Small clinics and teaching laboratories need to separate serum from blood, and sediment from other samples, a dozen tubes at a time. They want a plain benchtop low-speed centrifuge that one person can carry, that needs little training and that costs far less than a programmable machine. Users load equal tubes opposite each other, set time and speed, and wait for the rotor to stop before reaching in. The room is indoors, at 5 to 40 °C.

The maker is a mid-sized laboratory-equipment firm with metalworking, assembly and electrical test. Its suppliers offer castings, forgings, extrusions, pressings, machining, plastic and rubber parts, circuit boards, finishing and catalogue components.

| Need | Target or limit |
|---|---|
| Load | 12 tubes: capped blood tubes 16 × 100 mm (106 mm long, cap 18 mm, 20 g), or open 20 mL tubes to 18.5 × 113 mm (30 g) |
| Field at the tube's closed end, nominal mains | adjustable from 150 × g or less to 1,750 × g or more with 20 g tubes; at least 1,000 × g with 30 g tubes |
| Run time | settable to at least 30 min; stops by itself |
| Breakage | all 240 mL stays in the chamber, away from the wiring |
| Lid | motor power off before its front has risen 15 mm; opens with at most 15 N; stays open |
| Cleaning | whatever holds the tubes lifts out without tools and stands 121 °C steam; the rest is wiped |
| Size, lid shut, without cord | at most 320 wide × 380 deep × 300 mm high |
| Mass | at most 10 kg |
| Supply | 220 V, 50 Hz, detachable cord to IEC 60320 C13 |
| Volume and cost | 4,000 a year; factory cost at most 150 euros |

## Design

**What the field asks of speed and radius**

Field is ω²r/g. In a case 320 mm wide the tubes' ends can't lie much beyond 110 mm from the axis. At that radius 1,750 × g needs about 3,800 rpm, so I set the top speed at 4,000 rpm: 419² × 0.110 / 9.81 = 1,970 × g. At 1,000 rpm the same radius gives 123 × g, which covers the low end.

A 20 g blood tube has its mass centre about 77 mm out, so it pulls with 0.020 × 419² × 0.077 = 270 N. With its holder, each place pulls with about 480 N. This sizes the rotor.

**Fitting twelve tubes into 320 mm**

Swing-out buckets give a flatter sediment. But twelve of them at 30 mm pitch need pivots on a 57 mm radius, and a 113 mm tube hung from its mouth then reaches 170 mm. That is 340 mm across before any guard or wall.

A fixed angle is smaller. At 25 degrees from vertical, with the same seats, a blood tube ends at about 96 mm and gets 1,720 × g, too little. At 40 degrees its outer end lies at 112 mm and the holder's at 116 mm. The tubes hang down around the top of the drive, which also saves height.

**A small dish with loose sleeves**

A solid rotor with bored pockets would have to enclose those ends, so it would be over 230 mm across and need a mouth to match. Nor would its pockets lift out for steam cleaning. I use a dish only 143 mm across that carries twelve plastic sleeves by their collars. With the sleeves drawn, it lifts out through a 148 mm mouth.

The dish is turned from 7075-T6 aluminium and weighs about 210 g. Its floor is 4 mm thick and its cone 12.7 mm, so that each 23.5 mm hole guides a length of the sleeve's neck. I estimate a peak stress of 138 MPa with twelve 20 g tubes. A third of 7075's yield is about 143 MPa; 6061-T6 would allow only about 92.

The sleeves are moulded in polyphenylsulfone, which stands 121 °C. They hang free under the dish, so the wall grows from 1.2 mm at the closed end to 2.2 mm at the neck, where bending is greatest. A rubber cushion lies under each tube.

**Turning it at a price**

A two-pole induction motor on 50 Hz stays below 3,000 rpm, or 1,100 × g here, unless it gets an inverter or a belt. A series motor reaches 4,000 rpm directly, and a triac controls it cheaply. Closed-loop speed control would need a tachometer and a controller. The cost limit decides against both: a potentiometer sets the firing angle, trimmers fix the ends at 1,000 and 4,000 rpm, and a panel meter reads motor voltage on a speed scale. A 60-minute clockwork timer switches the motor off.

The hub sits on a cone of the shaft, 10 degrees a side, which centres it and lets go by itself. A 3 mm cross pin in a slot carries the torque, and an M8 dome nut holds the hub down. If the hub is left standing on the pin, the top of the washers lies 1.5 mm above the shaft's end, so the nut can't start.

**Keeping imbalance out of the bench**

The motor hangs from a 3 mm steel plate on three soft isolators of 7 N/mm each, on 80 mm pillars that bring them near the drive's mass centre. I estimate critical speeds of about 450 and 750 rpm, below the slowest setting. The base is 2 mm steel with two folded edges, so it stays much stiffer than the isolators.

**Holding a spill**

A drawn steel bowl of 128 mm inside radius surrounds the tubes. Its middle rises 12 mm above its floor, so the ring around it holds π(128² − 86²) × 12 mm, or 339 mL; round corners leave about 320. A folded rubber boot closes the middle around the drive, and a foam gasket, squeezed from 5 to 3.4 mm, seals the rim to the deck.

**A lid that cuts the power and stays put**

The lid turns on two steel arms that pass through slots in the deck. Friction pivots replace a stay or gas spring. Together they give 0.8 N m, or 2.8 N at the front edge, 287 mm away; the lid's weight adds about 4 N. Gutters under the slots drain through the rear wall.

The lid switch stands 32 mm ahead of the pins and is pressed 1 mm past its trip point. If it opens at the point where it closes, it does so when the front has risen 287/32 × 1 = 9 mm, or 10 mm if the plunger's rear edge touches last.

**Case and processes at 4,000 a year**

A folded steel case needs little tooling, but also brackets for bowl, deck and controls, and insulation inside. At this volume moulding pays: body and deck are flame-retardant ABS, 3 mm thick, with posts, gutters, hooks and screw bosses moulded in. This asks for draft, even walls and cored bosses. The lid, in ABS, follows the same rules.

Flat metal parts are laser cut and folded, which needs no press tools but keeps holes away from bends. The bowl is drawn first and pierced afterwards. Rubber parts are pressed; films, pad and gasket are cut from sheet.

Motor, isolators, timer, potentiometer, meter, switches, lamp, C14 inlet with fuse, and fasteners are bought.

**Putting it together**

1. Fit feet, earth screw, speed board, pillars and isolators to the base, then the motor on its plate.
2. Fit the controls and inlet to the body, screw the body to the base and connect the leads.
3. Connect the bowl's earth lead and fit the bowl with its boot, then the gasket.
4. Press the dish on the hub, clamp and balance them, seat them on the cone and drop in the sleeves.
5. Build lid, hinges and switch on the deck. Connect the switch, hook the deck on, slide it back 6 mm and drive two rear screws.
6. Set the trimmers; test earth, insulation, lid switch, timer and speed.

**Against the brief**

- Load: met for twelve capped blood tubes. An open 113 mm tube clears the lid's pad by about 2.6 mm at rest; how much of this the drive's sway on its isolators takes up has to be worked out. With the seats 1 mm further in, twelve of the full 18.5 mm width would have no gap left between their mouths; this 1 mm opens 2 × 1 × sin 15° = 0.5 mm between neighbours. A full set of these is to be tested; six, in every other place, have room.
- Field: 123 to 1,970 × g with 20 g tubes by calculation. Whether the 135 W motor reaches full speed against the air drag of twelve sleeves is to be tested. With 30 g tubes the user must turn down to about 3,200 rpm, which still gives 1,260 × g. Nothing enforces this, and mains 10% high can give 4,400 rpm. Each place then pulls with (1.5 × 270 + 210) × 1.1² = 744 N. The sleeves' material is chosen for this, but the dish misses it: its stress rises to 138 × 744 / 480 = 214 MPa, against the 143 allowed, and even 20 g tubes then bring it to 167. The metal around its holes has to be worked out anew.
- Run time: met, 60 min.
- Breakage: met for volume, about 320 mL; tightness is to be tested.
- Lid: about 7 N to open, met by calculation. Power goes off at 9 to 10 mm if the switch opens where it closes. The 15 mm limit leaves (15 − 10) × 28.5/287 = 0.5 mm for its differential, which isn't shown and must be asked of its maker. It stays open, but falls shut from below about 40 degrees.
- Cleaning: sleeves and cushions lift out by hand; repeated steam cycles are to be tested.
- Size: met, 281 × 332 × 251 mm over lid and knobs.
- Mass: met by estimate, 7.8 kg.
- Supply: met, C14 inlet.
- Room at 5 to 40 °C: not shown. The heat of motor, triac and tubes after 60 minutes at 40 °C, and the isolators' stiffness at 5 °C, have to be worked out and measured.
- Cost: not costed, so the 150 euros aren't shown; parts, tools and labour have to be priced for 4,000 a year. Open-loop control, clockwork timer, friction hinges and moulded-in fixings serve it; the lock with its sensor, the imbalance switch and the dearer sleeves add to it.

The price of simplicity is real:

- There is no lid lock or brake, so the rotor coasts with the lid open while the meter already shows zero. Every machine needs a lock, as in the centrifuge safety standard, IEC 61010-2-020: one that stays shut without power and opens only when a sensor finds the shaft at rest. This need is missed: the catch, the sensor and their circuit have to be worked out.
- There is no imbalance switch, so this need is missed too. One must be added at the motor plate that cuts the motor and keeps it off until reset; its bracket and latching circuit have to be worked out, and its trip travel is to be found by test. Speed follows the mains, by about 400 rpm for 10%.
- The sleeves' necks bear an estimated 18 MPa, with a pressed spot of 34. 30 g tubes with mains 10% high bring the spot to as much as 34 × 744 / 480 = 53 MPa. Polypropylene yields at about 33, so the sleeves are of polyphenylsulfone, which yields near 70 MPa and stands steam but is dearer and heavier. It is also stiffer, so the pressure may spread less. This and creep are untested and must be settled before release; holes must be kept dry and dented sleeves replaced.
- A hinge leaf may yield when the open lid is forced back with about 41 N, which a hard push can reach. This stays open: the 2 mm leaf needs thicker steel or a brace, sized for such a push.
- The lid's seal limits splashes but isn't aerosol-tight. The bowl has no drain and is wiped out.
- Containment of a broken rotor is to be tested.

**Unlocked lid, overloaded dish**

The model that follows still lacks the lock, the imbalance switch, the stronger dish and the stronger hinge leaves. No machine may be sold without all four.

design.py (build123d, millimetres) builds the pieces and their assembly, and ends with product, the parts list, where each made piece names the folder of its shop programs. Its other words: bodies: what moves as one, the first standing still; joins: how the copies of a body hold; joints: a tree, each at 0 in the pose drawn; after: joints that move first; holds_by: the pair that keeps a setting, or hand, or load; stops: copies that meet at the end of a range; loops: pins that close a linkage; followers: pushed along until they touch; springs: their two ends; cables: drawn only; order: each copy with the way it comes from, and how far; show: about six seconds of the product at work; comes_out: pulls right out; prop: only held or worked on; yearly: how many are made in a year; spec: the ratings, loads, sizes and flows of such a product. Part 1 of 2:

FILE: design.py
"""Benchtop low-speed centrifuge, 12 x 20 mL, 4,000 rpm. The rotor's axis is the z axis."""
from functools import cache
from math import asin, atan, cos, degrees, radians, sin, sqrt, tan

from build123d import *


# Case. Plan sizes hold at the seam between body and deck; the front is bowed.
HALF_W, REAR, FRONT, BOW_R, CORNER_R = 138, 152, 141.5, 875, 8
BOTTOM, KINK, SEAM, DECK_Z = 15, 110, 192, 222
WALL, DRAFT, BODY_DRAFT, SLOPE, BLEND_R, EDGE_R = 3, 1, 0.6, 13.5, 30, 3
POSTS = [(x, y) for x in (-118, 118) for y in (-106, 88)]
POST_R, POST_WALL, POST_FLOOR = 11, 2.4, 34
HOOKS = [(s * x, y) for s in (-1, 1) for x, y in ((90, -112), (56, 141))]  # rear ends of the slots that the deck hooks into
HOOK, HOOK_Z, HOOK_SLOT, DECK_SLIDE = (2.4, 16), 184, (3, 17), 6  # with its two rear screws out, the deck slides forward and lifts off
BOSS_R, PILOT = 4.5, 3.4  # for 4.2 tapping screws
MOUTH_R, REBATE_R, REBATE_Z = 74, 80, 219.5
DRIP_Z = 213
SWITCH_AT, SWITCH_D, SWITCH_NUT, SWITCH_SEAL, WIRE_HOLE = (-120, 111), 14, (18, 2), (1, 0.8), 8  # the seal free and squeezed
PLUNGER_D, PLUNGER_H = 11, 13  # its height above the deck with the lid open; the shut lid presses it in by SWITCH_STROKE
SWITCH_TRIP = 6  # the shut lid presses it 1 mm further, as set by the two ring nuts, so it opens with the lid's front 9 mm up
INLET_X, INLET_Z, INLET_W, INLET_H = -35, 60, 27, 31  # IEC 60320 C14 with fuse drawer
VENT_X, VENT_Z, VENT_PITCH, VENT_COUNT, VENT = 30, 70, 8, 10, (3, 40)

# Lid
LID_Z, LEDGE_Z, LID_TOP, LID_WALL, LID_OVER, STEP_X = 227, 246, 251, 2.5, 2.5, (116.5, 120.5)
LID_BOSS_R, LID_PILOT = 4, 2.8  # for 3.5 tapping screws
WELL_D, WELL_DEPTH, SIGHT_D = 26, 7, 20
SEAT_GROOVE = (11, 0.8)  # inner radius and depth; it takes the window's gate and spare glue
LABEL, LABEL_T = (79, 84, 8), 0.2
LINER_Z, LINER_T, LINER_HOLE, LINER_GAP = 228, 0.8, 48, 0.6
LINER_SCREWS = [(x, y) for x in (-101, 101) for y in (-106, 106)]
PAD_D, PAD_HOLE, PAD_T, SEAL_R, SEAL_W = 135, 56, 1, 75.5, 8
LIP_R, LIP_SQUEEZE = 83, 1.2

# Hinge. The sizes of arm and leaf are measured from their pin.
ARM_X, ARM_T, OPEN = 104, 2.5, 100
PIN_Y, PIN_Z, PIN_D, PIN_L, EYE_D = 143, 210, 4, 14, 4.1
EYE_R, NECK_R, TAIL = 5, (16, 30), 40
STOP_RIB, LID_RIB, RIB_ROOT = 38, (2, 16), 0.8
TAB_Z, TAB_W, TAB_Y, TAB_HOLE_X, TAB_HOLES, TAB_HOLE_D = 30, 18, (-30, 6), 12, (-24, 0), 3.8
WASHER_T, WAVE_GAP = 0.8, 0.6  # a wave washer squeezes each arm between nylon washers, for 0.4 N m
LEAF_T, LEAF_Z, LEAF_X, LEAF_Y, LEAF_HOLES = 2, -12, -16, (-28, -15, 0.5), (-22, -9)
LUG_W, LUG_Y, LUG_Z = 14, 5.5, -27  # the leaf's lug takes a deck screw
GUTTER = [(110, 104), (110, 148.8), (78, 148.8), (78, 118), (94, 104)]  # a shut pocket under each hinge
GUTTER_Z, GUTTER_WALL, DRAIN = 165, 2.5, (8, 3)  # it drains through the rear wall

# Panel. Places are (along the bow, up the slope) from its middle.
PANEL_Z, PANEL_W, PANEL_H, PANEL_SAG, PANEL_CORNER, OVERLAY_T, OVERLAY_PLAY = 66, 235, 69, 2, 3, 0.5, 1.4
LAMP, ROCKER, SPEED, METER, TIMER = (-94.5, 16.5), (-93.5, -7.5), (-54, 1), (20, 12), (85.5, 1.5)
LAMP_D, BUSH_D, SPINDLE_D, SPINDLE_FLAT = 10, 10, 6, 4.5  # 6 mm knob shafts, flatted to 4.5
ROCKER_BODY, ROCKER_THROW, METER_WINDOW = (19, 12.7), 20, (55, 21)  # 19 x 13 rocker cut-out
METER_SCREWS, METER_T, POT_LUG, NEEDLE_V, NEEDLE_SWING = (17, -29), 12, -10.5, -16, 84
KNOB_D, KNOB_TOP_D, KNOB_H, KNOB_WALL, KNOB_LIFT, FLUTES, KNOB_TURN = 26, 23.5, 17.5, 2, 4, 20, 270
KNOB_PLAY, KNOB_BOSS_Z, GRUB_Z, GRUB_L = 0.15, 4.5, 8, 6  # an M3 set screw from below bears on the flat
TICKS, TICK_R, TICK_W, TICK_DEPTH, SPEED_ARC = 31, (17.5, 20.5, 22.5), 0.3, 0.3, (21, 45, 135)

# Inside the bought rocker switch, from the rocker's pivot. A sprung plunger sits in the contact blade's fork and throws it over centre.
ROCKER_FORCE, ROCKER_STOP, STEM_ROOM, BLADE_ROOM = 3.5, -2.05, (10, 6, 7), (10, 1.4, 10)
STEM_D, STEM_L, STEM_BORE, STEM_PLAY, TIP_R, TIP_NECK = 5, 5, 3.6, 0.1, 1, 0.7
SPRING_Z, SPRING_D, SPRING_WIRE, SPRING_L, SPRING_FREE, SPRING_RATE = 1.8, 2.6, 0.4, 6, 8, 3.5
BLADE_Z, BLADE_T, BLADE_ARM, BLADE_TILT, HEEL_R, FORK, SEAT_PLAY = -9, 1.2, 4.6, 20, 0.6, (1.5, 3.4), 0.03

# Rotor
PLACES, TUBE_ANGLE, RPM = 12, 40, 4000
ROTOR_Z, ROTOR_T, ROTOR_BEND, FLAT_R, HOLE_AT = 181, 4, 4, 48, 12.5  # FLAT_R sets the seat circle, which keeps twelve 18.5 mm tubes apart at their mouths
RIM_R, RIM_LAND = 70, 1.5
ROTOR_R, RIM_FLARE = 71.5, 6  # it widens under the rim, and still lifts out through the deck's mouth
RIM_H, HOLE_D, SEAT_D = 14, 23.5, 24.5  # the thick cone guides each sleeve's neck, and a countersink seats its collar
SLEEVE_D, SLEEVE_BORE, SLEEVE_DRAFT = 21, 18.6, 0.1  # at the round end; takes tubes to 18.5 x 113
SLEEVE_L, COLLAR_D, COLLAR_H = 90, 25, 4.5
SLEEVE_NECK, SLEEVE_PLAY = 12, 0.2  # the wall is thickest at the neck, which bears the bending at speed
CUSHION_T = 4
DISC_D, DISC_T, SPIGOT_D, SPIGOT_PRESS, HUB_PCD, RING_D = 56, 2, 20, 0.03, 38, 90
HUB_Z, HUB_D, HUB_BORE, FLANGE_T, SPIGOT_H, SHAFT_D = 156, 24, 12.5, 8, 6, 8  # 8 mm motor shaft end
TAPER_Z, TAPER_D, TAPER = 169, 12, 10  # the shaft's cone centres the hub and lets go by itself
DRIVE_PIN, DRIVE_Z, SLOT_H = (3, 20), 164, 11  # while the hub stands on the pin, the nut can't reach the thread

BOWL_R, BOWL_Z, BOWL_T, BOWL_RADII, BOWL_RIM, EAR_R = 128, 100, 1, (4, 4, 10, 2), 134, 7
BOWL_HOLE_R, KERB_R, KERB_Z = 73, (80, 92), 112  # the floor's raised middle holds back all twelve tubes' contents
BOWL_SCREWS = [(x, y) for x in (-124, 124) for y in (-66, 66)]
GASKET_D, GASKET_HOLE, GASKET_T, GASKET_GAP = 267, 255, 5, 3.4  # closed-cell foam between deck and bowl
BASE_T, BASE_FLANGE, PLATE_T, PILLAR_H = 2, (18, 280), 3, 80
MOUNT_D, MOUNT_WAIST, MOUNT_H, MOUNT_R, LOBE_R = 20, 10, 30, 54, 10  # soft, and near the level of the drive's mass centre
MOTOR_D, MOTOR_H, MOTOR_PCD, NOSE_D, NOSE_H, PLATE_HOLE = 80, 100, 56, 30, 20, 31
BOOT_FOLDS, BOOT_WALL, BOOT_BEND, BOOT_GRIP, NECK_GRIP = [(71, 2), (69, 33), (47, 35), (39, 25), (30, 37), (23, 27), (16, 27)], 1.2, 3, 0.4, 0.8
FEET, FOOT_D, FOOT_WEB = [(x, y) for x in (-105, 105) for y in (-130, 128)], 26, 5
BASE_EARTH, BOWL_EARTH, LOCK_T, RING_LUG_T, STUD_FOOT = (-65, 100), (-60, 85), 0.5, 0.8, 0.8
BASE_VENTS, BASE_VENT = [(x, y) for x in range(-32, 33, 8) for y in (-125, 115)], (4, 40)
BOARD, BOARD_T, BOARD_AT, BOARD_HOLES, STANDOFF = (60, 120), 1.6, (-98, -5), (50, 110), 10
TERMINALS, TERMINAL_PITCH = {"mains": (-12, 45), "motor": (12, 45), "pot": (-12, -45), "meter": (12, -45)}, 7.5
TRIMMERS = {"fast": (-22, -24), "slow": (-7.5, -19), "meter": (21.5, -29)}  # set through holes in board and base

LEAN = tan(radians(BODY_DRAFT))
UNDER = DECK_Z - WALL
MOUTH_Z = REBATE_Z - WALL
SWITCH_STROKE = DECK_Z + PLUNGER_H - LINER_Z
FLAT_Z = ROTOR_Z + ROTOR_T
ROTOR_TOP = FLAT_Z + (RIM_R - RIM_LAND - FLAT_R) * tan(radians(TUBE_ANGLE))
ROTOR_FOOT = ROTOR_R - (ROTOR_TOP - RIM_H - ROTOR_Z) / tan(radians(TUBE_ANGLE))
RIM_Z = UNDER - GASKET_GAP - BOWL_T
LEAF_FACE = -ARM_T / 2 - WASHER_T
METER_FACE = -WALL - 0.7
BASE_TOP = BOTTOM + BASE_T
BASE_X = HALF_W + (SEAM - BASE_TOP) * LEAN - WALL - 0.6
PLATE_Z = BASE_TOP + PILLAR_H + MOUNT_H
MOTOR_Z = PLATE_Z - MOTOR_H
WASHER_Z = ROTOR_Z + SPIGOT_H
NUT_Z = WASHER_Z + 1.6 + 0.8
BOARD_Z = BOTTOM + STANDOFF
TIP_REACH, BLADE_REACH = (-BLADE_Z * sin(radians(a)) / sin(radians(BLADE_TILT + ROCKER_THROW / 2)) for a in (BLADE_TILT, ROCKER_THROW / 2))
BOW_STATIONS = range(-15, 16, 5)
UP = (Align.CENTER, Align.CENTER, Align.MIN)
DOWN = (Align.CENTER, Align.CENTER, Align.MAX)
FLIP = Rot(180, 0, 0)


def polar(r, angle):
    return r * cos(radians(angle)), r * sin(radians(angle))


def bow(z):
    """Radius of the body's front at height z."""
    return BOW_R + (SEAM - max(z, KINK)) * LEAN + max(KINK - z, 0) * tan(radians(SLOPE))


MOUNTS = [polar(MOUNT_R, a) for a in (30, 150, 270)]
MOTOR_SCREWS = [polar(MOTOR_PCD / 2, a) for a in (45, 135, 225, 315)]
HUB_SCREWS = [polar(HUB_PCD / 2, a) for a in (0, 90, 180, 270)]
BOARD_SCREWS = [(BOARD_AT[0] + i * BOARD_HOLES[0] / 2, BOARD_AT[1] + j * BOARD_HOLES[1] / 2) for i in (-1, 1) for j in (-1, 1)]
LEAF_SCREWS = [(s * (ARM_X + LEAF_X), PIN_Y + y) for s in (-1, 1) for y in LEAF_HOLES]
DECK_SCREWS = [(s * (ARM_X + LEAF_X), PIN_Z + LUG_Z) for s in (-1, 1)]
PIVOTS = [Pos(s * ARM_X, PIN_Y, PIN_Z) * Rot(0, s * 90, 0) for s in (-1, 1)]
ARM_SCREWS = [(s * (ARM_X + ARM_T / 2 - TAB_HOLE_X), PIN_Y + y) for s in (-1, 1) for y in TAB_HOLES]
PANEL = Pos(0, BOW_R - FRONT - bow(PANEL_Z), PANEL_Z) * Rot(90 - SLOPE, 0, 0)
PANEL_R = bow(PANEL_Z) / cos(radians(SLOPE))
TICK_ANGLES = [90 + KNOB_TURN / 2 - k * KNOB_TURN / (TICKS - 1) for k in range(TICKS)]
SCALE_ARCS = [(SPEED, SPEED_ARC), (TIMER, (TICK_R[0], TICK_ANGLES[-1] - 1, TICK_ANGLES[0] + 1))]
HOLE_R, HOLE_RISE = polar(HOLE_AT, TUBE_ANGLE)
SEATS = [Rot(0, 0, k * 360 / PLACES) * Pos(FLAT_R + HOLE_R, 0, FLAT_Z + HOLE_RISE) * Rot(0, -TUBE_ANGLE, 0) for k in range(PLACES)]
ROUND_Z = COLLAR_H - SLEEVE_L + SLEEVE_D / 2  # centre of a sleeve's round end, from its seat
TUBES = [SEATS[k] * Pos(0, 0, ROUND_Z - SLEEVE_BORE / 2 + CUSHION_T) for k in (0, PLACES // 2)]


def on_bow(place, v=0, w=0, u=0):
    """A frame on the bowed panel, in the panel's own coordinates; z points outward."""
    return Pos(0, 0, -PANEL_R) * Rot(0, degrees((place[0] + u) / PANEL_R), 0) * Pos(0, place[1] + v, PANEL_R + w)


def on_panel(place, v=0, w=0):
    return PANEL * on_bow(place, v, w)


def on_rear(x, z):
    """A frame on the rear wall; z points outward, y up."""
    return Pos(x, REAR + (SEAM - z) * LEAN, z) * Rot(BODY_DRAFT, 0, 0) * Rot(90, 180, 0)


PANEL_SCREWS = [on_panel(METER, v, -OVERLAY_T) for v in METER_SCREWS]
KNOBS = [on_panel(place) * Rot(0, 0, 90) for place in (SPEED, TIMER)]
GRUB = Pos(SPINDLE_D / 2 - SPINDLE_FLAT - GRUB_L, 0, GRUB_Z) * Rot(0, -90, 0)  # the set screw's top, in the knob
STEM, CRADLE = Rot(0, ROCKER_THROW / 2, 0), Pos(0, 0, BLADE_Z) * Rot(0, -BLADE_TILT, 0)  # in the rocker switch, set to off
INLET = on_rear(INLET_X, INLET_Z)
SWITCH = Pos(*SWITCH_AT, DECK_Z)
EARTH_SEATS = [Pos(*BASE_EARTH, BASE_TOP + LOCK_T), Pos(*BOWL_EARTH, BOWL_Z - STUD_FOOT - LOCK_T) * FLIP]
BONDS = EARTH_SEATS[0] * Pos(0, 0, RING_LUG_T + 3.2)  # the inlet's earth has a nut of its own, under the other three
EARTH_LUGS = {"inlet": EARTH_SEATS[0] * Rot(0, 0, 90), "bowl stud": EARTH_SEATS[1] * Rot(0, 0, 180),
              **{name: BONDS * Pos(0, 0, k * RING_LUG_T) * Rot(0, 0, -90 * k) for k, name in enumerate(("motor", "pot", "bowl"))}}


def outline(*corners):
    """A polygon; a third number rounds its corner."""
    with BuildSketch() as sketch:
        Polygon(*[c[:2] for c in corners], align=None)
        for x, y, *radius in corners:
            if radius:
                fillet(sketch.vertices().sort_by_distance((x, y, 0))[0], radius[0])
    return sketch.sketch


def turned(*corners):
    """A half section of (r, z) corners, revolved about z."""
    with BuildPart() as part:
        revolve(Plane.XZ * outline(*corners), Axis.Z)
    return part.part


def drawn(points, radii, thickness):
    """A round shell of sheet along a middle line of (r, z) points."""
    with BuildPart() as part:
        with BuildSketch(Plane.XZ):
            with BuildLine():
                FilletPolyline(*points, radius=radii)
            trace(line_width=thickness)
        revolve(axis=Axis.Z)
    return part.part


def ring(d, hole, t):
    return turned((hole / 2, 0), (d / 2, 0), (d / 2, t), (hole / 2, t))


def boss(r, height, pilot):
    """A cored screw boss with draft, standing on its free end."""
    return turned((pilot / 2, 0), (r, 0), (r + height * LEAN, height), (pilot / 2 - height * LEAN, height))


def plan(inset, front=FRONT, radius=BOW_R):
    """The case seen from above."""
    with BuildSketch() as sketch:
        with Locations((0, radius - front)):
            Circle(radius - inset)
        with Locations((0, REAR - inset)):
            Rectangle(2 * (HALF_W - inset), 400, align=(Align.CENTER, Align.MAX), mode=Mode.INTERSECT)
        fillet(sketch.vertices(), max(CORNER_R - inset, 2))
    return sketch.sketch


@cache
def case(inset):
    """The body's solid form, less a wall of inset."""
    top, slant, back = SEAM - inset, inset / cos(radians(SLOPE)), BOW_R - 320
    with BuildPart() as part:
        with BuildSketch(Plane.XY.offset(BOTTOM)):
            with Locations((0, REAR + (SEAM - BOTTOM) * LEAN - inset)):
                Rectangle(2 * (HALF_W + (SEAM - BOTTOM) * LEAN - inset), 400, align=(Align.CENTER, Align.MAX))
        extrude(amount=top - BOTTOM, taper=BODY_DRAFT)
        side = outline((back, 0), (bow(0) - slant, 0), (bow(KINK) - slant, KINK, BLEND_R + inset), (bow(top + 1) - inset, top + 1), (back, top + 1))
        loft([Pos(0, BOW_R - FRONT) * Rot(0, 0, angle - 90) * (Plane.XZ * side) for angle in BOW_STATIONS], mode=Mode.INTERSECT)
        fillet([e for e in part.edges() if e.bounding_box().size.Z > 1], CORNER_R - inset)
    return part.part


def panel_outline(grow=0, width=PANEL_W):
    x, y = width / 2 + grow, PANEL_H / 2 + grow
    with BuildSketch() as sketch:
        with BuildLine():
            for v in (-y, y):
                ThreePointArc((-x, v + PANEL_SAG), (0, v), (x, v + PANEL_SAG))
            for u in (-x, x):
                Line((u, PANEL_SAG - y), (u, PANEL_SAG + y))
        make_face()
        fillet(sketch.vertices(), PANEL_CORNER + grow)
    return sketch.sketch


def panel_skin(grow, w0, w1):
    """The panel's outline, between two depths of the bow."""
    with BuildPart() as part:
        with BuildSketch(Plane.XZ):
            with BuildLine():
                inner, outer = [Spline([Vector(polar(PANEL_R + w, 90 + angle)) - (0, PANEL_R) for angle in BOW_STATIONS]) for w in (w0, w1)]
                for end in (0, 1):
                    Line(inner @ end, outer @ end)
            make_face()
        extrude(amount=PANEL_H, both=True)
        extrude(panel_outline(grow), 20, both=True, mode=Mode.INTERSECT)
    return part.part


PANEL_HOLES = [(LAMP, LAMP_D), (SPEED, BUSH_D), (TIMER, BUSH_D)]
PANEL_WINDOWS = [(ROCKER, ROCKER_BODY), (METER, METER_WINDOW)]


def panel_openings():
    """One level slide forms all holes in the panel wall. Each widens on that side only, which leaves the bezels their seat."""
    with BuildPart() as part:
        for place, size in PANEL_HOLES + PANEL_WINDOWS:
            frame = on_panel(place, w=-WALL - 0.6)
            drift = (frame.inverse() * Pos(frame.position - (0, 1, 0))).position
            drift *= (WALL + 1) / drift.Z
            for seat, du, dv, draft in ((frame, 0, 0, 0), (frame * Pos(drift.X / 2, drift.Y / 2, drift.Z), abs(drift.X), abs(drift.Y), 0.3)):
                with BuildSketch(seat):
                    if isinstance(size, tuple):
                        Rectangle(size[0] + du + draft, size[1] + dv + draft)
                    else:
                        Circle((size + sqrt(du ** 2 + dv ** 2) + draft) / 2)
            loft()
        with Locations(PANEL_SCREWS):  # the meter's studs, countersunk under the overlay
            add(turned((0, -1.9), (1.5, -1.9), (4.4, 1), (0, 1)))
        with Locations([(screw * Pos(0, 0, -2)).position for screw in PANEL_SCREWS] + [on_panel(place, POT_LUG, -2).position for place in (SPEED, TIMER)]):
            Cylinder(1.8, 2 * WALL, rotation=(90, 0, 0))
    return part.part


def rear_openings():
    """The inlet's cut-out, the vents, the gutters' drains and the deck screws' holes."""
    with BuildPart() as part:
        with BuildSketch(Plane.XZ.offset(-REAR)):
            with Locations((INLET_X, INLET_Z)):
                Rectangle(INLET_W + 0.4, INLET_H + 0.4)
            with Locations((VENT_X, VENT_Z)), GridLocations(VENT_PITCH, 0, VENT_COUNT, 1):
                SlotOverall(VENT[1], VENT[0], rotation=90)
            with Locations([(s * ARM_X, GUTTER_Z + DRAIN[1] / 2) for s in (-1, 1)]):
                Rectangle(*DRAIN)
            with Locations(DECK_SCREWS):
                Circle(2.25)
        extrude(amount=5, both=True)
    return part.part


def post_room():
    """The hollow of a post, cored from above."""
    r, top = POST_R - POST_WALL, SEAM + 1
    return turned((0, POST_FLOOR), (r - (top - POST_FLOOR) * tan(radians(DRAFT)), POST_FLOOR, 1), (r, top), (0, top))


def gutters(wall):
    """The room in both gutters, grown by wall."""
    with BuildPart() as part:
        with BuildSketch(Plane.XY.offset(SEAM)):
            add(outline(*[(x, y, 2) for x, y in GUTTER]))
            if wall:
                offset(amount=wall)
        extrude(amount=GUTTER_Z - wall - SEAM, taper=DRAFT)
        fillet(part.edges().group_by(Axis.Z)[0], GUTTER_WALL / 2 + wall)
        mirror(about=Plane.YZ)
    return part.part


def body_room():
    """The hollow of the body, rounded where walls, posts and gutters meet its top."""
    foot_r = POST_R - (SEAM - POST_FLOOR + POST_WALL) * tan(radians(DRAFT))
    with BuildPart() as room:
        add(case(WALL))
        with Locations(POSTS):
            add(turned((0, BASE_TOP), (BOSS_R, BASE_TOP), (BOSS_R + 0.3, POST_FLOOR - POST_WALL, 1), (foot_r, POST_FLOOR - POST_WALL, 2), (POST_R, SEAM - 1), (0, SEAM - 1)), mode=Mode.SUBTRACT)
        add(gutters(GUTTER_WALL), mode=Mode.SUBTRACT)
        fillet(room.edges().group_by(Axis.Z)[-1], WALL / 2)
    return room.part


def make_body():
    with BuildPart() as body:
        add(case(0))
        add(body_room(), mode=Mode.SUBTRACT)
        with BuildSketch(Plane.XY.offset(SEAM)):  # lip that locates the deck
            add(plan(WALL + 0.3))
            add(plan(WALL + 2.3), mode=Mode.SUBTRACT)
            with Locations((0, REAR)):
                Rectangle(2 * HALF_W, 2 * (CORNER_R + DECK_SLIDE), mode=Mode.SUBTRACT)
        extrude(amount=3)
        with Locations(POSTS):
            add(post_room(), mode=Mode.SUBTRACT)
            add(turned((0, BASE_TOP), (PILOT / 2, BASE_TOP), (PILOT / 2 - 0.2, POST_FLOOR + 1), (0, POST_FLOOR + 1)), mode=Mode.SUBTRACT)
        add(gutters(GUTTER_WALL))
        add(gutters(0), mode=Mode.SUBTRACT)
        with Locations([Pos(x, y, RIM_Z) * FLIP for x, y in BOWL_SCREWS]):
            add(boss(LID_BOSS_R, RIM_Z - SEAM, LID_PILOT))
        with Locations((*SWITCH_AT, SEAM)):  # kerb round the hole for the lid switch's leads
            add(ring(WIRE_HOLE + 4, WIRE_HOLE + 0.4, 2.5))
        with BuildSketch(Plane.XY.offset(SEAM - WALL)):  # openings in the top
            Circle(BOWL_R + BOWL_T + 0.5)
            with Locations(HOOKS):
                Rectangle(*HOOK_SLOT, align=(Align.CENTER, Align.MAX))
            with Locations(SWITCH_AT):
                Circle(WIRE_HOLE / 2)
        extrude(amount=WALL, mode=Mode.SUBTRACT)
        add(PANEL * panel_skin(0.8, -OVERLAY_T, 2), mode=Mode.SUBTRACT)
        add([panel_openings(), rear_openings()], mode=Mode.SUBTRACT)
    return body.part


def deck_form(inset):
    with BuildPart() as part:
        extrude(Pos(0, 0, SEAM) * plan(inset), DECK_Z - inset - SEAM, taper=DRAFT)
        fillet(part.edges().group_by(Axis.Z)[-1], max(EDGE_R - inset, 1))
    return part.part


def hook_notch():
    """The mouth of a hook from the side; its ramp draws the deck down on the gasket."""
    jaw = SEAM - WALL - 0.05
    return Plane.YZ * outline((-0.3, jaw, 0.5), (3, jaw), (DECK_SLIDE, jaw - 1.8), (DECK_SLIDE, SEAM), (-0.3, SEAM, 0.5))


def make_deck():
    with BuildPart() as deck:
        add(deck_form(0))
        add(deck_form(WALL), mode=Mode.SUBTRACT)
        add(turned((0, MOUTH_Z), (REBATE_R + 1, MOUTH_Z, 2), (REBATE_R + 3, UNDER + 1), (0, UNDER + 1)))
        add(turned((0, MOUTH_Z), (MOUTH_R, MOUTH_Z), (MOUTH_R + 0.1, REBATE_Z, 0.6), (REBATE_R - 1, REBATE_Z, 1), (REBATE_R + 0.5, DECK_Z + 1), (0, DECK_Z + 1)), mode=Mode.SUBTRACT)
        with Locations((0, 0, DRIP_Z)):  # ring from which spray drips into the bowl
            add(boss(BOWL_R - DECK_SLIDE - 1, UNDER - DRIP_Z, 2 * (BOWL_R - DECK_SLIDE - 2.7)))
        with Locations([(x, y, PIN_Z + LEAF_Z) for x, y in LEAF_SCREWS]):
            add(boss(LID_BOSS_R, UNDER - PIN_Z - LEAF_Z, LID_PILOT))
        with BuildSketch(Plane.XY.offset(UNDER + 1)):  # ribs that back the lid's stop
            with Locations([(s * (HALF_W - 2 - STOP_RIB / 2), PIN_Y - TAIL - 3) for s in (-1, 1)]):
                Rectangle(STOP_RIB, 2)
            with Locations([(s * ARM_X + x, PIN_Y - TAIL - 3) for s in (-1, 1) for x in (-4, 4)]):
                Rectangle(2, 28, align=(Align.CENTER, Align.MIN))
        extrude(amount=-14, taper=DRAFT)
        with BuildSketch(Plane.XY.offset(UNDER)):
            with Locations([(x, y - 2.5) for x, y in HOOKS]):
                Rectangle(*HOOK)
        extrude(amount=HOOK_Z - UNDER, taper=BODY_DRAFT)
        for x, y in HOOKS:
            extrude(Pos(x, y) * hook_notch(), HOOK[0], both=True, mode=Mode.SUBTRACT)
        with BuildSketch(Plane.XY.offset(UNDER)):
            with Locations([(s * ARM_X, PIN_Y + (EYE_R - NECK_R[1]) / 2 - 0.4) for s in (-1, 1)]):
                Rectangle(ARM_T + 2, NECK_R[1] + EYE_R + 1.6)
            with Locations(SWITCH_AT):
                Circle(SWITCH_D / 2 + 0.1)
        extrude(amount=WALL, mode=Mode.SUBTRACT)
    return deck.part


def make_gasket():
    return ring(GASKET_D, GASKET_HOLE, GASKET_T)


def lid_form(inset):
    inner, outer = (x - inset / 2 for x in STEP_X)
    side = [(200, LID_Z), (200, LEDGE_Z - inset), (outer, LEDGE_Z - inset, 2 + inset), (inner, LID_TOP - inset, 4 - inset)]
    with BuildPart() as part:
        extrude(Pos(0, 0, LID_Z) * plan(inset - LID_OVER), LID_TOP - LID_Z + 1, taper=DRAFT)
        extrude(Plane.XZ * outline(*side, *[(-x, *rest) for x, *rest in side[::-1]]), 200, both=True, mode=Mode.INTERSECT)
        walls = [f for f in part.faces() if abs(f.normal_at().Z - sin(radians(DRAFT))) < 0.001]
        fillet([e for f in walls for e in f.edges() if e.bounding_box().min.Z > LID_Z + 1], max(EDGE_R - inset, LID_WALL / 2))
    return part.part


def lid_room():
    """The hollow of the lid, less the ribs that lead the arms' moment from their bosses to the skirt."""
    y = LINER_SCREWS[-1][1]
    with BuildPart() as room:
        add(lid_form(LID_WALL))
        with BuildSketch(Plane.XY.offset(LID_TOP)):
            with Locations((0, y)):
                Rectangle(2 * HALF_W + 10, LID_RIB[0])
        extrude(amount=-LID_WALL - LID_RIB[1], taper=DRAFT / 2, mode=Mode.SUBTRACT)
        with BuildSketch(Plane.XY.offset(LID_TOP)):
            with Locations([(x, y) for x, _ in ARM_SCREWS[::2]]):
                Rectangle(LID_RIB[0], 60, align=(Align.CENTER, Align.MIN))
        extrude(amount=PIN_Z + TAB_Z - LID_TOP, taper=DRAFT / 2, mode=Mode.SUBTRACT)
        flanks = [f for f in room.faces() if abs(f.normal_at().Z - sin(radians(DRAFT / 2))) < 0.001]
        fillet([e for f in flanks for e in f.edges() if e.bounding_box().max.Z > PIN_Z + TAB_Z + 1], RIB_ROOT)
    return room.part


def make_lid():
    roof, well, liner = LID_TOP - LID_WALL, LID_TOP - WELL_DEPTH, LINER_Z + LINER_T
    with BuildPart() as lid:
        add(lid_form(0))
        add(lid_room(), mode=Mode.SUBTRACT)
        with Locations([(x, y, roof) for x, y in LINER_SCREWS + ARM_SCREWS]):
            Cylinder(LID_BOSS_R - 1, roof - LID_Z, align=DOWN, mode=Mode.SUBTRACT)
        with BuildSketch(Plane.XY.offset(roof)):  # ribs
            with GridLocations(120, 0, 2, 1):
                Rectangle(1.4, 260)
            with GridLocations(0, 120, 1, 2):
                Rectangle(220, 1.4)
        extrude(amount=-3)
        with Locations([(x, y, liner) for x, y in LINER_SCREWS]):
            add(boss(LID_BOSS_R, roof - liner, LID_PILOT))
        with Locations([(x, y, PIN_Z + TAB_Z) for x, y in ARM_SCREWS]):
            add(boss(LID_BOSS_R, roof - PIN_Z - TAB_Z, LID_PILOT))
        with Locations((0, 0, liner)):  # collar that shuts the lid's hollow off from the chamber
            add(boss(LINER_HOLE / 2 + 1.2, roof - liner, LINER_HOLE))
        add(turned((0, well - LID_WALL), (WELL_D / 2 + 1.8, well - LID_WALL, 1), (WELL_D / 2 + 2, roof), (0, roof)))
        groove = [(SEAT_GROOVE[0], well), *[(r, well - SEAT_GROOVE[1]) for r in (SEAT_GROOVE[0] + 0.1, WELL_D / 2 - 0.17)]]
        add(turned((0, well - LID_WALL), (SIGHT_D / 2, well - LID_WALL), (SIGHT_D / 2, well), *groove, (WELL_D / 2, LID_TOP), (0, LID_TOP)), mode=Mode.SUBTRACT)
    return lid.part


def make_window():
    r = WELL_D / 2 - 0.1
    return turned((0, 0), (r - 0.15, 0), (r, WELL_DEPTH), (r - 1.5, WELL_DEPTH), (r - 1.7, 1.8, 0.8), (0, 1.8))


def make_label():
    with BuildPart() as label:
        with BuildSketch():
            RectangleRounded(*LABEL)
            Circle(WELL_D / 2 + 0.5, mode=Mode.SUBTRACT)
        extrude(amount=LABEL_T)
    return label.part


def make_liner():
    with BuildPart() as liner:
        with BuildSketch():
            add(plan(LID_WALL - LID_OVER + LINER_GAP))
            Circle(LINER_HOLE / 2, mode=Mode.SUBTRACT)
            with Locations(LINER_SCREWS):
                Circle(2, mode=Mode.SUBTRACT)
            with Locations([(s * ARM_X, PIN_Y) for s in (-1, 1)]):
                SlotOverall(56, ARM_T + 2.5, rotation=90, mode=Mode.SUBTRACT)
        extrude(amount=LINER_T)
    return liner.part


def make_lid_pad():
    return ring(PAD_D, PAD_HOLE, PAD_T)


def make_lid_seal():
    """The bead carries the lid. The thin lip outside it is pressed on the deck by the lid's weight."""
    h, inner, outer, tip = LINER_Z - REBATE_Z, SEAL_R - SEAL_W / 2, SEAL_R + SEAL_W / 2, DECK_Z - REBATE_Z - LIP_SQUEEZE
    return turned((inner + 0.3, 0, 3), (outer - 0.3, 0, 3), (outer - 0.1, h - 2.8), (LIP_R, tip), (LIP_R + 0.6, tip + 0.5), (outer, h - 1.5), (outer, h), (inner, h))


def arm_outline(top):
    """The hinge arm from the side with the lid shut, up to height top. Its tail lies against the deck when the lid is open."""
    stop = UNDER - PIN_Z
    with BuildSketch() as sketch:
        Circle(NECK_R[1])
        Circle(NECK_R[0], mode=Mode.SUBTRACT)
        add(outline((0, 0), (0, 21), (-40, 21), (-40, -40), (-4, -40)), mode=Mode.INTERSECT)
        add(outline((0, -EYE_R), (0, EYE_R), (-16, EYE_R + 1, 6), (-7, 17), (-20, 15), (-20, stop), (-TAIL, stop, 1), (-TAIL, stop - 6, 2)), rotation=OPEN)
        Circle(EYE_R)
        add(outline((TAB_Y[0], 20, 2), (TAB_Y[1], 20, 2), (TAB_Y[1], top), (TAB_Y[0], top)))
    return sketch.sketch


def make_right_arm():
    x, bend = ARM_T / 2, TAB_Z - 2 * ARM_T
    with BuildPart() as arm:
        extrude(Plane.YZ * arm_outline(bend), x, both=True)
        tab = outline((x, bend), (x, TAB_Z, 2 * ARM_T - 0.01), (x - TAB_W, TAB_Z), (x - TAB_W, TAB_Z - ARM_T), (-x, TAB_Z - ARM_T, ARM_T - 0.01), (-x, bend))
        extrude(Plane.XZ.offset(-TAB_Y[0]) * tab, TAB_Y[1] - TAB_Y[0], dir=(0, 1, 0))
        with Locations([(x - TAB_HOLE_X, y, TAB_Z) for y in TAB_HOLES]):
            Hole(TAB_HOLE_D / 2, ARM_T)
        Cylinder(EYE_D / 2, ARM_T, rotation=(0, 90, 0), mode=Mode.SUBTRACT)
    return arm.part


def make_left_arm():
    return make_right_arm().mirror(Plane.YZ)


def leaf_web(bottom):
    """The leaf's upright from the side, down to height bottom."""
    _, front, rear = LEAF_Y
    return outline((front, bottom), (rear, bottom), (rear, LEAF_Z + 4), (EYE_R, -3, 2), (EYE_R, EYE_R, 4), (-4, EYE_R, 4), (front, LEAF_Z + 6))


def make_right_leaf():
    t, under, inner = LEAF_T, LEAF_Z - LEAF_T, LEAF_X - LUG_W / 2
    front, web, rear = LEAF_Y
    with BuildPart() as leaf:
        with Locations((inner, front, under)):
            Box(LEAF_FACE - 2 * t - inner, rear - front, t, align=Align.MIN)
        extrude(Plane.YZ.offset(LEAF_FACE - t) * leaf_web(LEAF_Z + t), t, dir=(1, 0, 0))
        bend = outline((inner, under), (LEAF_FACE, under, 2 * t - 0.01), (LEAF_FACE, LEAF_Z + t), (LEAF_FACE - t, LEAF_Z + t), (LEAF_FACE - t, LEAF_Z, t - 0.01), (inner, LEAF_Z))
        extrude(Plane.XZ.offset(-web) * bend, rear - web, dir=(0, 1, 0))
        lug = outline((rear, LEAF_Z), (LUG_Y, LEAF_Z, 2 * t), (LUG_Y, LUG_Z - LUG_W / 2), (LUG_Y - t, LUG_Z - LUG_W / 2), (LUG_Y - t, under, t), (rear, under))
        extrude(Plane.YZ.offset(inner) * lug, LUG_W, dir=(1, 0, 0))
        with Locations([(LEAF_X, y, LEAF_Z) for y in LEAF_HOLES]):
            Hole(TAB_HOLE_D / 2, t)
        with Locations((LEAF_X, LUG_Y, LUG_Z)):
            Cylinder(2, 2 * t, rotation=(90, 0, 0), mode=Mode.SUBTRACT)
        with Locations((LEAF_FACE, 0)):
            Cylinder(EYE_D / 2, 2 * t, rotation=(0, 90, 0), mode=Mode.SUBTRACT)
    return leaf.part


def make_left_leaf():
    return make_right_leaf().mirror(Plane.YZ)


def make_overlay():
    with BuildPart() as overlay:
        add(panel_skin(0, -OVERLAY_T, 0))
        for place, d in PANEL_HOLES:
            with Locations(on_bow(place)):
                Cylinder((d + OVERLAY_PLAY) / 2, 4, mode=Mode.SUBTRACT)
        for place, (w, h) in PANEL_WINDOWS:
            with Locations(on_bow(place)):
                Box(w + OVERLAY_PLAY, h + OVERLAY_PLAY, 4, mode=Mode.SUBTRACT)
        for k, angle in enumerate(TICK_ANGLES):  # a tick for two minutes, a long one for ten
            u, v = polar(TICK_R[0], angle)
            with Locations(on_bow(TIMER, v, -TICK_DEPTH, u) * Rot(0, 0, angle)):
                Box(TICK_R[1 if k % 5 else 2] - TICK_R[0], TICK_W, 1, align=(Align.MIN, Align.CENTER, Align.MIN), mode=Mode.SUBTRACT)
        for place, (r, start, end) in SCALE_ARCS:
            with BuildSketch(on_bow(place, w=-TICK_DEPTH - 0.05)):
                SlotArc(Edge.make_circle(r, start_angle=start, end_angle=end), TICK_W)
            extrude(amount=1, mode=Mode.SUBTRACT)
    return overlay.part


def spindle_section(under=0):
    with BuildSketch() as sketch:
        Circle((SPINDLE_D - under) / 2)
        with Locations((SPINDLE_D / 2 - SPINDLE_FLAT + under / 2, 0)):
            Rectangle(SPINDLE_D, SPINDLE_D, align=(Align.MAX, Align.CENTER), mode=Mode.SUBTRACT)
    return sketch.sketch


def make_knob(cross_hole=True):
    roof, lean = KNOB_H - KNOB_WALL, degrees(atan((KNOB_D - KNOB_TOP_D) / 2 / KNOB_H))
    with BuildPart() as knob:
        add(turned((10.2, 0), (KNOB_D / 2, 0), (KNOB_TOP_D / 2, KNOB_H, 0.6), (0, KNOB_H), (0, KNOB_BOSS_Z), (4.8, KNOB_BOSS_Z), (5, roof, 0.6), (9.8, roof, 0.8)))
        with Locations((0, 0, -0.5)), PolarLocations(KNOB_D / 2 + 0.5, FLUTES - 1, TICK_ANGLES[0] - 90 + 360 / FLUTES, 360 - 360 / FLUTES):  # the one wide rib is the pointer
            Cone(1, 1.1, KNOB_H + 1, rotation=(0, -lean, 0), align=UP, mode=Mode.SUBTRACT)
        with BuildSketch(Plane.XY.offset(KNOB_BOSS_Z)):  # lug for the set screw
            RectangleRounded(-GRUB.position.X, 6, 1, align=(Align.MAX, Align.CENTER))
        extrude(amount=roof + 0.5 - KNOB_BOSS_Z, taper=-DRAFT)
        extrude(Pos(0, 0, roof) * spindle_section(-KNOB_PLAY), KNOB_BOSS_Z - roof, taper=-BODY_DRAFT, mode=Mode.SUBTRACT)
        if cross_hole:
            with Locations(GRUB):
                Cylinder(1.5, 2 * GRUB_L + 1, mode=Mode.SUBTRACT)
            with Locations(GRUB * Pos(0, 0, 1)):
                Cylinder(1.6, GRUB_L, align=UP, mode=Mode.SUBTRACT)
    return knob.part


def make_rotor():
    r, seat, bore = HOLE_D / 2, SEAT_D / 2, SPIGOT_D / 2
    with BuildPart() as rotor:
        add(turned((bore, ROTOR_Z), (ROTOR_FOOT, ROTOR_Z), (ROTOR_R, ROTOR_TOP - RIM_H), (ROTOR_R, ROTOR_TOP - RIM_FLARE),
                   (RIM_R, ROTOR_TOP), (RIM_R - RIM_LAND, ROTOR_TOP), (FLAT_R, FLAT_Z, ROTOR_BEND), (bore, FLAT_Z)))
        with Locations(SEATS):
            add(turned((0, -RIM_H), (r, -RIM_H), (r, r - seat), (seat + 2, 2), (0, 2)), mode=Mode.SUBTRACT)
        with Locations([(x, y, ROTOR_Z) for x, y in HUB_SCREWS]):
            Cylinder(2.25, 3 * ROTOR_T, mode=Mode.SUBTRACT)
    return rotor.part


def on_taper(d):
    """The height at which the shaft's cone is d across."""
    return TAPER_Z + (TAPER_D - d) / 2 / tan(radians(TAPER))


def make_hub():
    top, flange, spigot = ROTOR_Z - HUB_Z, ROTOR_Z - HUB_Z - FLANGE_T, (SPIGOT_D + SPIGOT_PRESS) / 2
    bore = [(SHAFT_D / 2, top + SPIGOT_H), *[(d / 2, on_taper(d) - HUB_Z) for d in (SHAFT_D, HUB_BORE)], (HUB_BORE / 2, 1.5), (HUB_BORE / 2 + 1.5, 0)]
    with BuildPart() as hub:
        add(turned((HUB_D / 2, 0), (HUB_D / 2, flange, 2), (DISC_D / 2, flange), (DISC_D / 2, top), (spigot, top), (spigot, top + SPIGOT_H), *bore))
        chamfer([e for e in hub.edges().filter_by(GeomType.CIRCLE) if (e.radius, e.arc_center.Z) in [(HUB_D / 2, 0), (DISC_D / 2, flange), (DISC_D / 2, top), (spigot, top + SPIGOT_H)]], 0.5)
        Box(HUB_D + 2, DRIVE_PIN[0] + 0.1, SLOT_H, align=UP, mode=Mode.SUBTRACT)  # takes the drive pin
        with Locations([(x, y, top) for x, y in HUB_SCREWS]):
            Hole(2, FLANGE_T)
    return hub.part


def make_clamp_disc():
    with BuildPart() as disc:
        add(ring(DISC_D, SPIGOT_D + 0.3, DISC_T))
        with Locations(HUB_SCREWS):
            Hole(2.25)
    return disc.part


def make_number_ring():
    return ring(RING_D, DISC_D + 1, LABEL_T)


def make_sleeve():
    r, neck, bore, flare = SLEEVE_D / 2, (HOLE_D - SLEEVE_PLAY) / 2, SLEEVE_BORE / 2, -ROUND_Z * tan(radians(SLEEVE_DRAFT))
    with BuildPart() as sleeve:
        with BuildSketch(Plane.XZ):
            with BuildLine():
                Polyline((bore, ROUND_Z), (bore + flare, COLLAR_H - 1), (bore + flare + 0.8, COLLAR_H), (COLLAR_D / 2 - 0.1, COLLAR_H), (COLLAR_D / 2, (COLLAR_D - SEAT_D) / 2),
                         (neck, neck - SEAT_D / 2), (neck, -SLEEVE_NECK), (r, ROUND_Z))
                for radius in (r, bore):
                    CenterArc((0, ROUND_Z), radius, -90, 90)
                Line((0, ROUND_Z - r), (0, ROUND_Z - bore))
            make_face()
        revolve(axis=Axis.Z)
    return sleeve.part


def make_cushion():
    r, cup = SLEEVE_BORE / 2, 8.5
    with BuildPart() as cushion:
        Sphere(r, arc_size2=-10, align=None)
        with Locations((0, 0, CUSHION_T - r + cup)):
            Sphere(cup, mode=Mode.SUBTRACT)
    return cushion.part


def bowl_form(start, rim):
    r, t = BOWL_R + BOWL_T / 2, BOWL_T / 2
    line = [(start, KERB_Z), (KERB_R[0], KERB_Z), (KERB_R[1], BOWL_Z), (r, BOWL_Z), (r, RIM_Z), (rim, RIM_Z)]
    return drawn([(x, z + t) for x, z in line], [radius + t for radius in BOWL_RADII], BOWL_T)


def make_bowl():
    with BuildPart() as bowl:
        add(bowl_form(BOWL_HOLE_R, BOWL_RIM + 25))
        with BuildSketch():
            Circle(BOWL_RIM)
            for ear in BOWL_SCREWS:
                SlotCenterPoint((0, 0), ear, 2 * EAR_R)
            with Locations(BOWL_SCREWS):
                Circle(2, mode=Mode.SUBTRACT)
        extrude(amount=DECK_Z, mode=Mode.INTERSECT)
    return bowl.part


def make_boot():
    """A folded hood over the whole drive. Its groove is tight in the bowl's hole, and its neck is stretched on the motor's nose."""
    h, neck, top = BOWL_HOLE_R, NOSE_D / 2 - NECK_GRIP, PLATE_Z + NOSE_H - KERB_Z
    inner, foot = BOOT_FOLDS[0][0] - 1, BOOT_FOLDS[-1][1] - 1
    with BuildPart() as boot:
        add(drawn(BOOT_FOLDS, BOOT_BEND, BOOT_WALL))
        add(turned((inner + 0.3, -2), (h, -2), (h + 2, -0.5), (h + 2, 0), (h + BOOT_GRIP, 0), (h + BOOT_GRIP, BOWL_T), (h + 4, BOWL_T - 0.25), (h + 4, 2), (inner, 3.5)))
        add(turned((neck, foot), (neck + 2.5, foot), (neck + 2.2, top + 1.5, 1), (HUB_D / 2 - 1.5, top + 1.5), (HUB_D / 2 - 1.5, top), (neck, top)))
    return boot.part


def base_floor():
    """The base between its two flanges."""
    spread = (SEAM - BASE_TOP) * LEAN
    with BuildSketch() as sketch:
        add(plan(WALL + 0.6 - spread, FRONT + bow(BASE_TOP) - BOW_R - spread, bow(BASE_TOP) - spread))
        Rectangle(2 * (BASE_X - 3 * BASE_T), 400, mode=Mode.INTERSECT)
        trimmers = [Vector(BOARD_AT) + place for place in TRIMMERS.values()]
        for places, d in ((POSTS + FEET + [BASE_EARTH], 4.5), (MOUNTS, 6.6), (BOARD_SCREWS, 4.2), (trimmers, 3)):
            with Locations(places):
                Circle(d / 2, mode=Mode.SUBTRACT)
        with Locations(BASE_VENTS):
            SlotOverall(BASE_VENT[1], BASE_VENT[0], rotation=90, mode=Mode.SUBTRACT)
    return sketch.sketch


def make_base():
    x, t = BASE_X, BASE_T
    with BuildPart() as base:
        flange = outline((x - 3 * t, 0), (x, 0, 2 * t), (x, BASE_FLANGE[0]), (x - t, BASE_FLANGE[0]), (x - t, t, t), (x - 3 * t, t))
        extrude(Plane.XZ * flange, BASE_FLANGE[1] / 2, both=True)
        mirror(about=Plane.YZ)
        extrude(base_floor(), t)
    return base.part


def make_motor_plate():
    with BuildPart() as plate:
        with BuildSketch():
            Circle(MOTOR_D / 2 + 2)
            for mount in MOUNTS:
                SlotArc(Edge.make_line((0, 0), mount), 2 * LOBE_R)
            Circle(PLATE_HOLE / 2, mode=Mode.SUBTRACT)
            for places, d in ((MOUNTS, 6.6), (MOTOR_SCREWS, 4.5)):
                with Locations(places):
                    Circle(d / 2, mode=Mode.SUBTRACT)
        extrude(amount=PLATE_T)
    return plate.part


def make_foot():
    web = BOTTOM - FOOT_WEB
    return turned((6, 0), (FOOT_D / 2 - 2, 0, 1.5), (FOOT_D / 2, BOTTOM), (2.15, BOTTOM), (2.15, web), (5.5, web, 0.5))


def make_board():
    with BuildPart() as board:
        with BuildSketch():
            Rectangle(*BOARD)
            with GridLocations(*BOARD_HOLES, 2, 2):
                Circle(1.6, mode=Mode.SUBTRACT)
            with Locations(*TRIMMERS.values()):
                Circle(2, mode=Mode.SUBTRACT)
        extrude(amount=BOARD_T)
    return board.part


# Bought units. Tabs are (x, y, z) of their tips. Only their outsides, mounting faces and the rocker switch's toggle are drawn
MOTOR_TABS = [(x, MOTOR_D / 2 + 6, 22) for x in (-12, 0, 12)]  # line, neutral, earth
POT_TABS = [(-6, -8, -21), (6, -8, -21), (0, 8, -21)]  # end, wiper, case
TIMER_TABS = [(x, -12, -37) for x in (-8, 8)]
METER_TABS = [(x, -14, -36) for x in (-7, 7)]
ROCKER_TABS = [(x, 0, -18) for x in (-4, 4)]
LAMP_TABS = [(x, 0, -28) for x in (-2.5, 2.5)]

SWITCH_LEADS = [(x, 0, -25) for x in (-1.5, 1.5)]
INLET_TABS = [(-7, 3, -30), (7, 3, -30), (0, 9, -30)]  # fused line, neutral, earth


def tabs(tips):
    with BuildPart() as part:
        with Locations(tips):
            Box(0.8, 4.8, 9, align=UP)
    return part.part


def barbs(width, height):
    """Two snap ramps that catch behind a wall."""
    with BuildPart() as part:
        y = height / 2
        extrude(Plane.YZ * outline((-y - 0.6, -WALL - 0.05), (-y + 0.1, -WALL - 5), (y - 0.1, -WALL - 5), (y + 0.6, -WALL - 0.05)), width / 2, both=True)
    return part.part


def make_motor():
    r, bore, top = MOTOR_D / 2, TAPER_D / 2 + 0.05, MOTOR_H + NOSE_H
    with BuildPart() as motor:
        add(turned((0, 0), (r, 0, 2), (r, MOTOR_H, 2), (NOSE_D / 2, MOTOR_H), (NOSE_D / 2, top, 1), (bore, top), (bore, 10), (0, 10)))
        with Locations((0, 0, 22)):  # brush caps
            Cylinder(7, MOTOR_D + 12, rotation=(0, 90, 0))
            Cylinder(bore, 20, mode=Mode.SUBTRACT)
        with Locations(MOTOR_TABS):
            Box(4.8, 10, 0.8, align=(Align.CENTER, Align.MAX, Align.CENTER))
        with Locations([(x, y, MOTOR_H) for x, y in MOTOR_SCREWS]):
            Cylinder(2, 10, align=DOWN, mode=Mode.SUBTRACT)
    return motor.part


def make_motor_shaft():
    r, pilot = SHAFT_D / 2, SHAFT_D / 2 - 0.015
    thread, top = ROTOR_Z - MOTOR_Z + 2, NUT_Z - MOTOR_Z + 8
    with BuildPart() as shaft:
        add(turned((0, 10.1), (TAPER_D / 2, 10.1), (TAPER_D / 2, TAPER_Z - MOTOR_Z), (pilot, on_taper(2 * pilot) - MOTOR_Z), (pilot, thread), (r, thread), (r, top), (0, top)))
        with Locations((0, 0, DRIVE_Z - MOTOR_Z)):
            Cylinder((DRIVE_PIN[0] - 0.03) / 2, DRIVE_PIN[1], rotation=(0, 90, 0), mode=Mode.SUBTRACT)
    return shaft.part


def make_pillar():
    with BuildPart() as pillar:
        add(make_nut(6, 10, PILLAR_H))
        with Locations((0, 0, -10)):
            Cylinder(3, PILLAR_H - 2, align=UP)
    return pillar.part


def make_isolator():
    r, top = MOUNT_D / 2, MOUNT_H
    with BuildPart() as isolator:
        with BuildSketch(Plane.XZ):
            with BuildLine():
                Polyline((r, 2), (r, 0), (3, 0), (3, -10), (0, -10), (0, top + 10), (3, top + 10), (3, top), (r, top), (r, top - 2))
                ThreePointArc((r, top - 2), (MOUNT_WAIST / 2, top / 2), (r, 2))
            make_face()
        revolve(axis=Axis.Z)
    return isolator.part


def bushed(r, depth, tips):
    """A unit that a nut holds in the panel by its threaded bush."""
    with BuildPart() as part:
        add(turned((0, -depth), (r, -depth, 1), (r, -WALL - 1), (11.5, -WALL - 1), (11.5, -WALL - 0.08), (BUSH_D / 2, -WALL - 0.08), (BUSH_D / 2, 8), (3.03, 8), (3.03, -10), (0, -10)))
        with Locations((0, POT_LUG, -WALL - 1)):  # lug against turning
            Cylinder(1.4, 3, align=UP)
        add(tabs(tips))
    return part.part


def make_potentiometer():
    return bushed(12, 15, POT_TABS)


def make_spindle():
    with BuildPart() as spindle:
        add(turned((0, -10), (SPINDLE_D / 2, -10), (SPINDLE_D / 2, 8), (0, 8)))
        extrude(Pos(0, 0, 8) * spindle_section(), KNOB_LIFT + KNOB_H - KNOB_WALL - 8)
    return spindle.part


def make_timer():
    return bushed(22, 30, TIMER_TABS)


def make_meter():
    w, h = METER_WINDOW
    with BuildPart() as meter:
        with Locations((0, -6, METER_FACE)):
            Box(64, 56, METER_T, align=DOWN)
        with Locations((0, -13, METER_FACE)):
            Cylinder(11, 25, align=DOWN)
        add(tabs(METER_TABS))
        with Locations([(0, v, -WALL - 0.01) for v in METER_SCREWS]):  # it sits on the studs' nuts
            CounterBoreHole(1.7, 3.5, 2.4)
        with BuildSketch(Plane.XY.offset(METER_FACE)):  # the dial's well
            Rectangle(w - 2, h - 2)
            with Locations((0, NEEDLE_V + 4)):
                Rectangle(26, 26)
        extrude(amount=-3, mode=Mode.SUBTRACT)
        with Locations((0, NEEDLE_V, METER_FACE - 3)):
            Cylinder(1.03, 8, mode=Mode.SUBTRACT)
            with PolarLocations(23.5, 9, 90 - NEEDLE_SWING / 2, NEEDLE_SWING, endpoint=True):  # a tick for 500 rpm
                Box(3, 0.4, 0.6, mode=Mode.SUBTRACT)
    return meter.part


def make_meter_glass():
    with BuildPart() as glass:
        Box(METER_WINDOW[0] - 0.6, METER_WINDOW[1] - 0.6, 2.5, align=UP)
    return glass.part


def make_needle():
    with BuildPart() as needle:
        with BuildSketch(Plane.XY.offset(0.5)):
            Circle(8.5)
            Rectangle(24, 0.6, align=(Align.MIN, Align.CENTER))
        extrude(amount=1.5)
        with Locations((0, 0, 0.5)):
            Cylinder(1, 4.5, align=DOWN)
    return needle.part


def make_rocker_switch():
    line, floor, cradle = ROCKER_TABS[0][0], -BLADE_ROOM[2], BLADE_Z - 0.15
    with BuildPart() as switch:
        Box(21, 15, 2, align=UP)
        Box(*ROCKER_BODY, 11, align=DOWN)
        add(barbs(8, ROCKER_BODY[1]))
        with Locations((0, 0, ROCKER_STOP)):  # its floor takes a hard push on the rocker, just after the blade has landed
            Box(16.6, 10.2, 6, align=UP, mode=Mode.SUBTRACT)
        for room in (STEM_ROOM, BLADE_ROOM):
            Box(*room, align=DOWN, mode=Mode.SUBTRACT)
        Cylinder(1.03, 12, rotation=(90, 0, 0), mode=Mode.SUBTRACT)
        add(tabs(ROCKER_TABS))  # the blade lands on their inner ends: on the line's when off, on the load's when on
        with BuildSketch(Plane.XZ):  # the line terminal runs on to the blade's cradle
            add(outline((line, floor), (1, floor), (1, cradle), (line, cradle)))
            with Locations((0, BLADE_Z)):
                Circle(HEEL_R + SEAT_PLAY, mode=Mode.SUBTRACT)
        extrude(amount=BLADE_ROOM[1] / 2, both=True)
    return switch.part


def make_rocker():
    with BuildPart() as rocker:
        extrude(Plane.XZ * outline((-7, 0.5), (0, -2), (7.5, -2), (7.8, 2.4), (0, 2.8), (-6.5, 5.2)), 4.9, both=True)
        Cylinder(1, 11.8, rotation=(90, 0, 0))
        with Locations(STEM):  # guides the plunger and seats its spring
            Cylinder(STEM_D / 2, STEM_L, align=DOWN)
            with Locations((0, 0, SPRING_Z)):
                Cylinder(STEM_BORE / 2, SPRING_Z + STEM_L, align=DOWN, mode=Mode.SUBTRACT)
    return rocker.part


def make_rocker_spring():
    return ring(SPRING_D, SPRING_D - 2 * SPRING_WIRE, SPRING_L)


def make_rocker_plunger():
    r, bore, seat = (STEM_BORE - STEM_PLAY) / 2, (SPRING_D + STEM_PLAY) / 2, SPRING_Z - SPRING_L
    with BuildPart() as plunger:
        add(turned((0, -TIP_REACH), (TIP_NECK, -TIP_REACH), (TIP_NECK, -STEM_L), (r, -STEM_L), (r, 0), (bore, 0), (bore, seat), (0, seat)))
        with Locations((0, 0, -TIP_REACH)):
            Sphere(TIP_R)
    return plunger.part


def make_contact_blade():
    x, z = polar(BLADE_ARM, BLADE_TILT)
    with BuildPart() as blade:
        with BuildSketch(Plane.XZ):
            add(outline((0, 0), (x, z), (x, z + 0.6), (FORK[0] + 0.5, z + 0.6), FORK, (0, FORK[1])))
            mirror(about=Plane.YZ)
            Circle(HEEL_R)
            with Locations((0, BLADE_REACH)):
                Circle(TIP_R + SEAT_PLAY, mode=Mode.SUBTRACT)
        extrude(amount=BLADE_T / 2, both=True)
    return blade.part


def make_lamp():
    r = LAMP_D / 2
    with BuildPart() as lamp:
        add(turned((0, -21), (r, -21), (r, -8), (r + 0.6, -WALL - 0.1), (r, -WALL - 0.1), (r, 0), (6, 0), (5.5, 6, 0.6), (3.2, 6), (3.2, 2), (0, 2)))
        add(tabs(LAMP_TABS))
    return lamp.part


def make_lamp_lens():
    return turned((0, 2), (3.2, 2), (3.2, 6.5, 2.5), (0, 6.5))
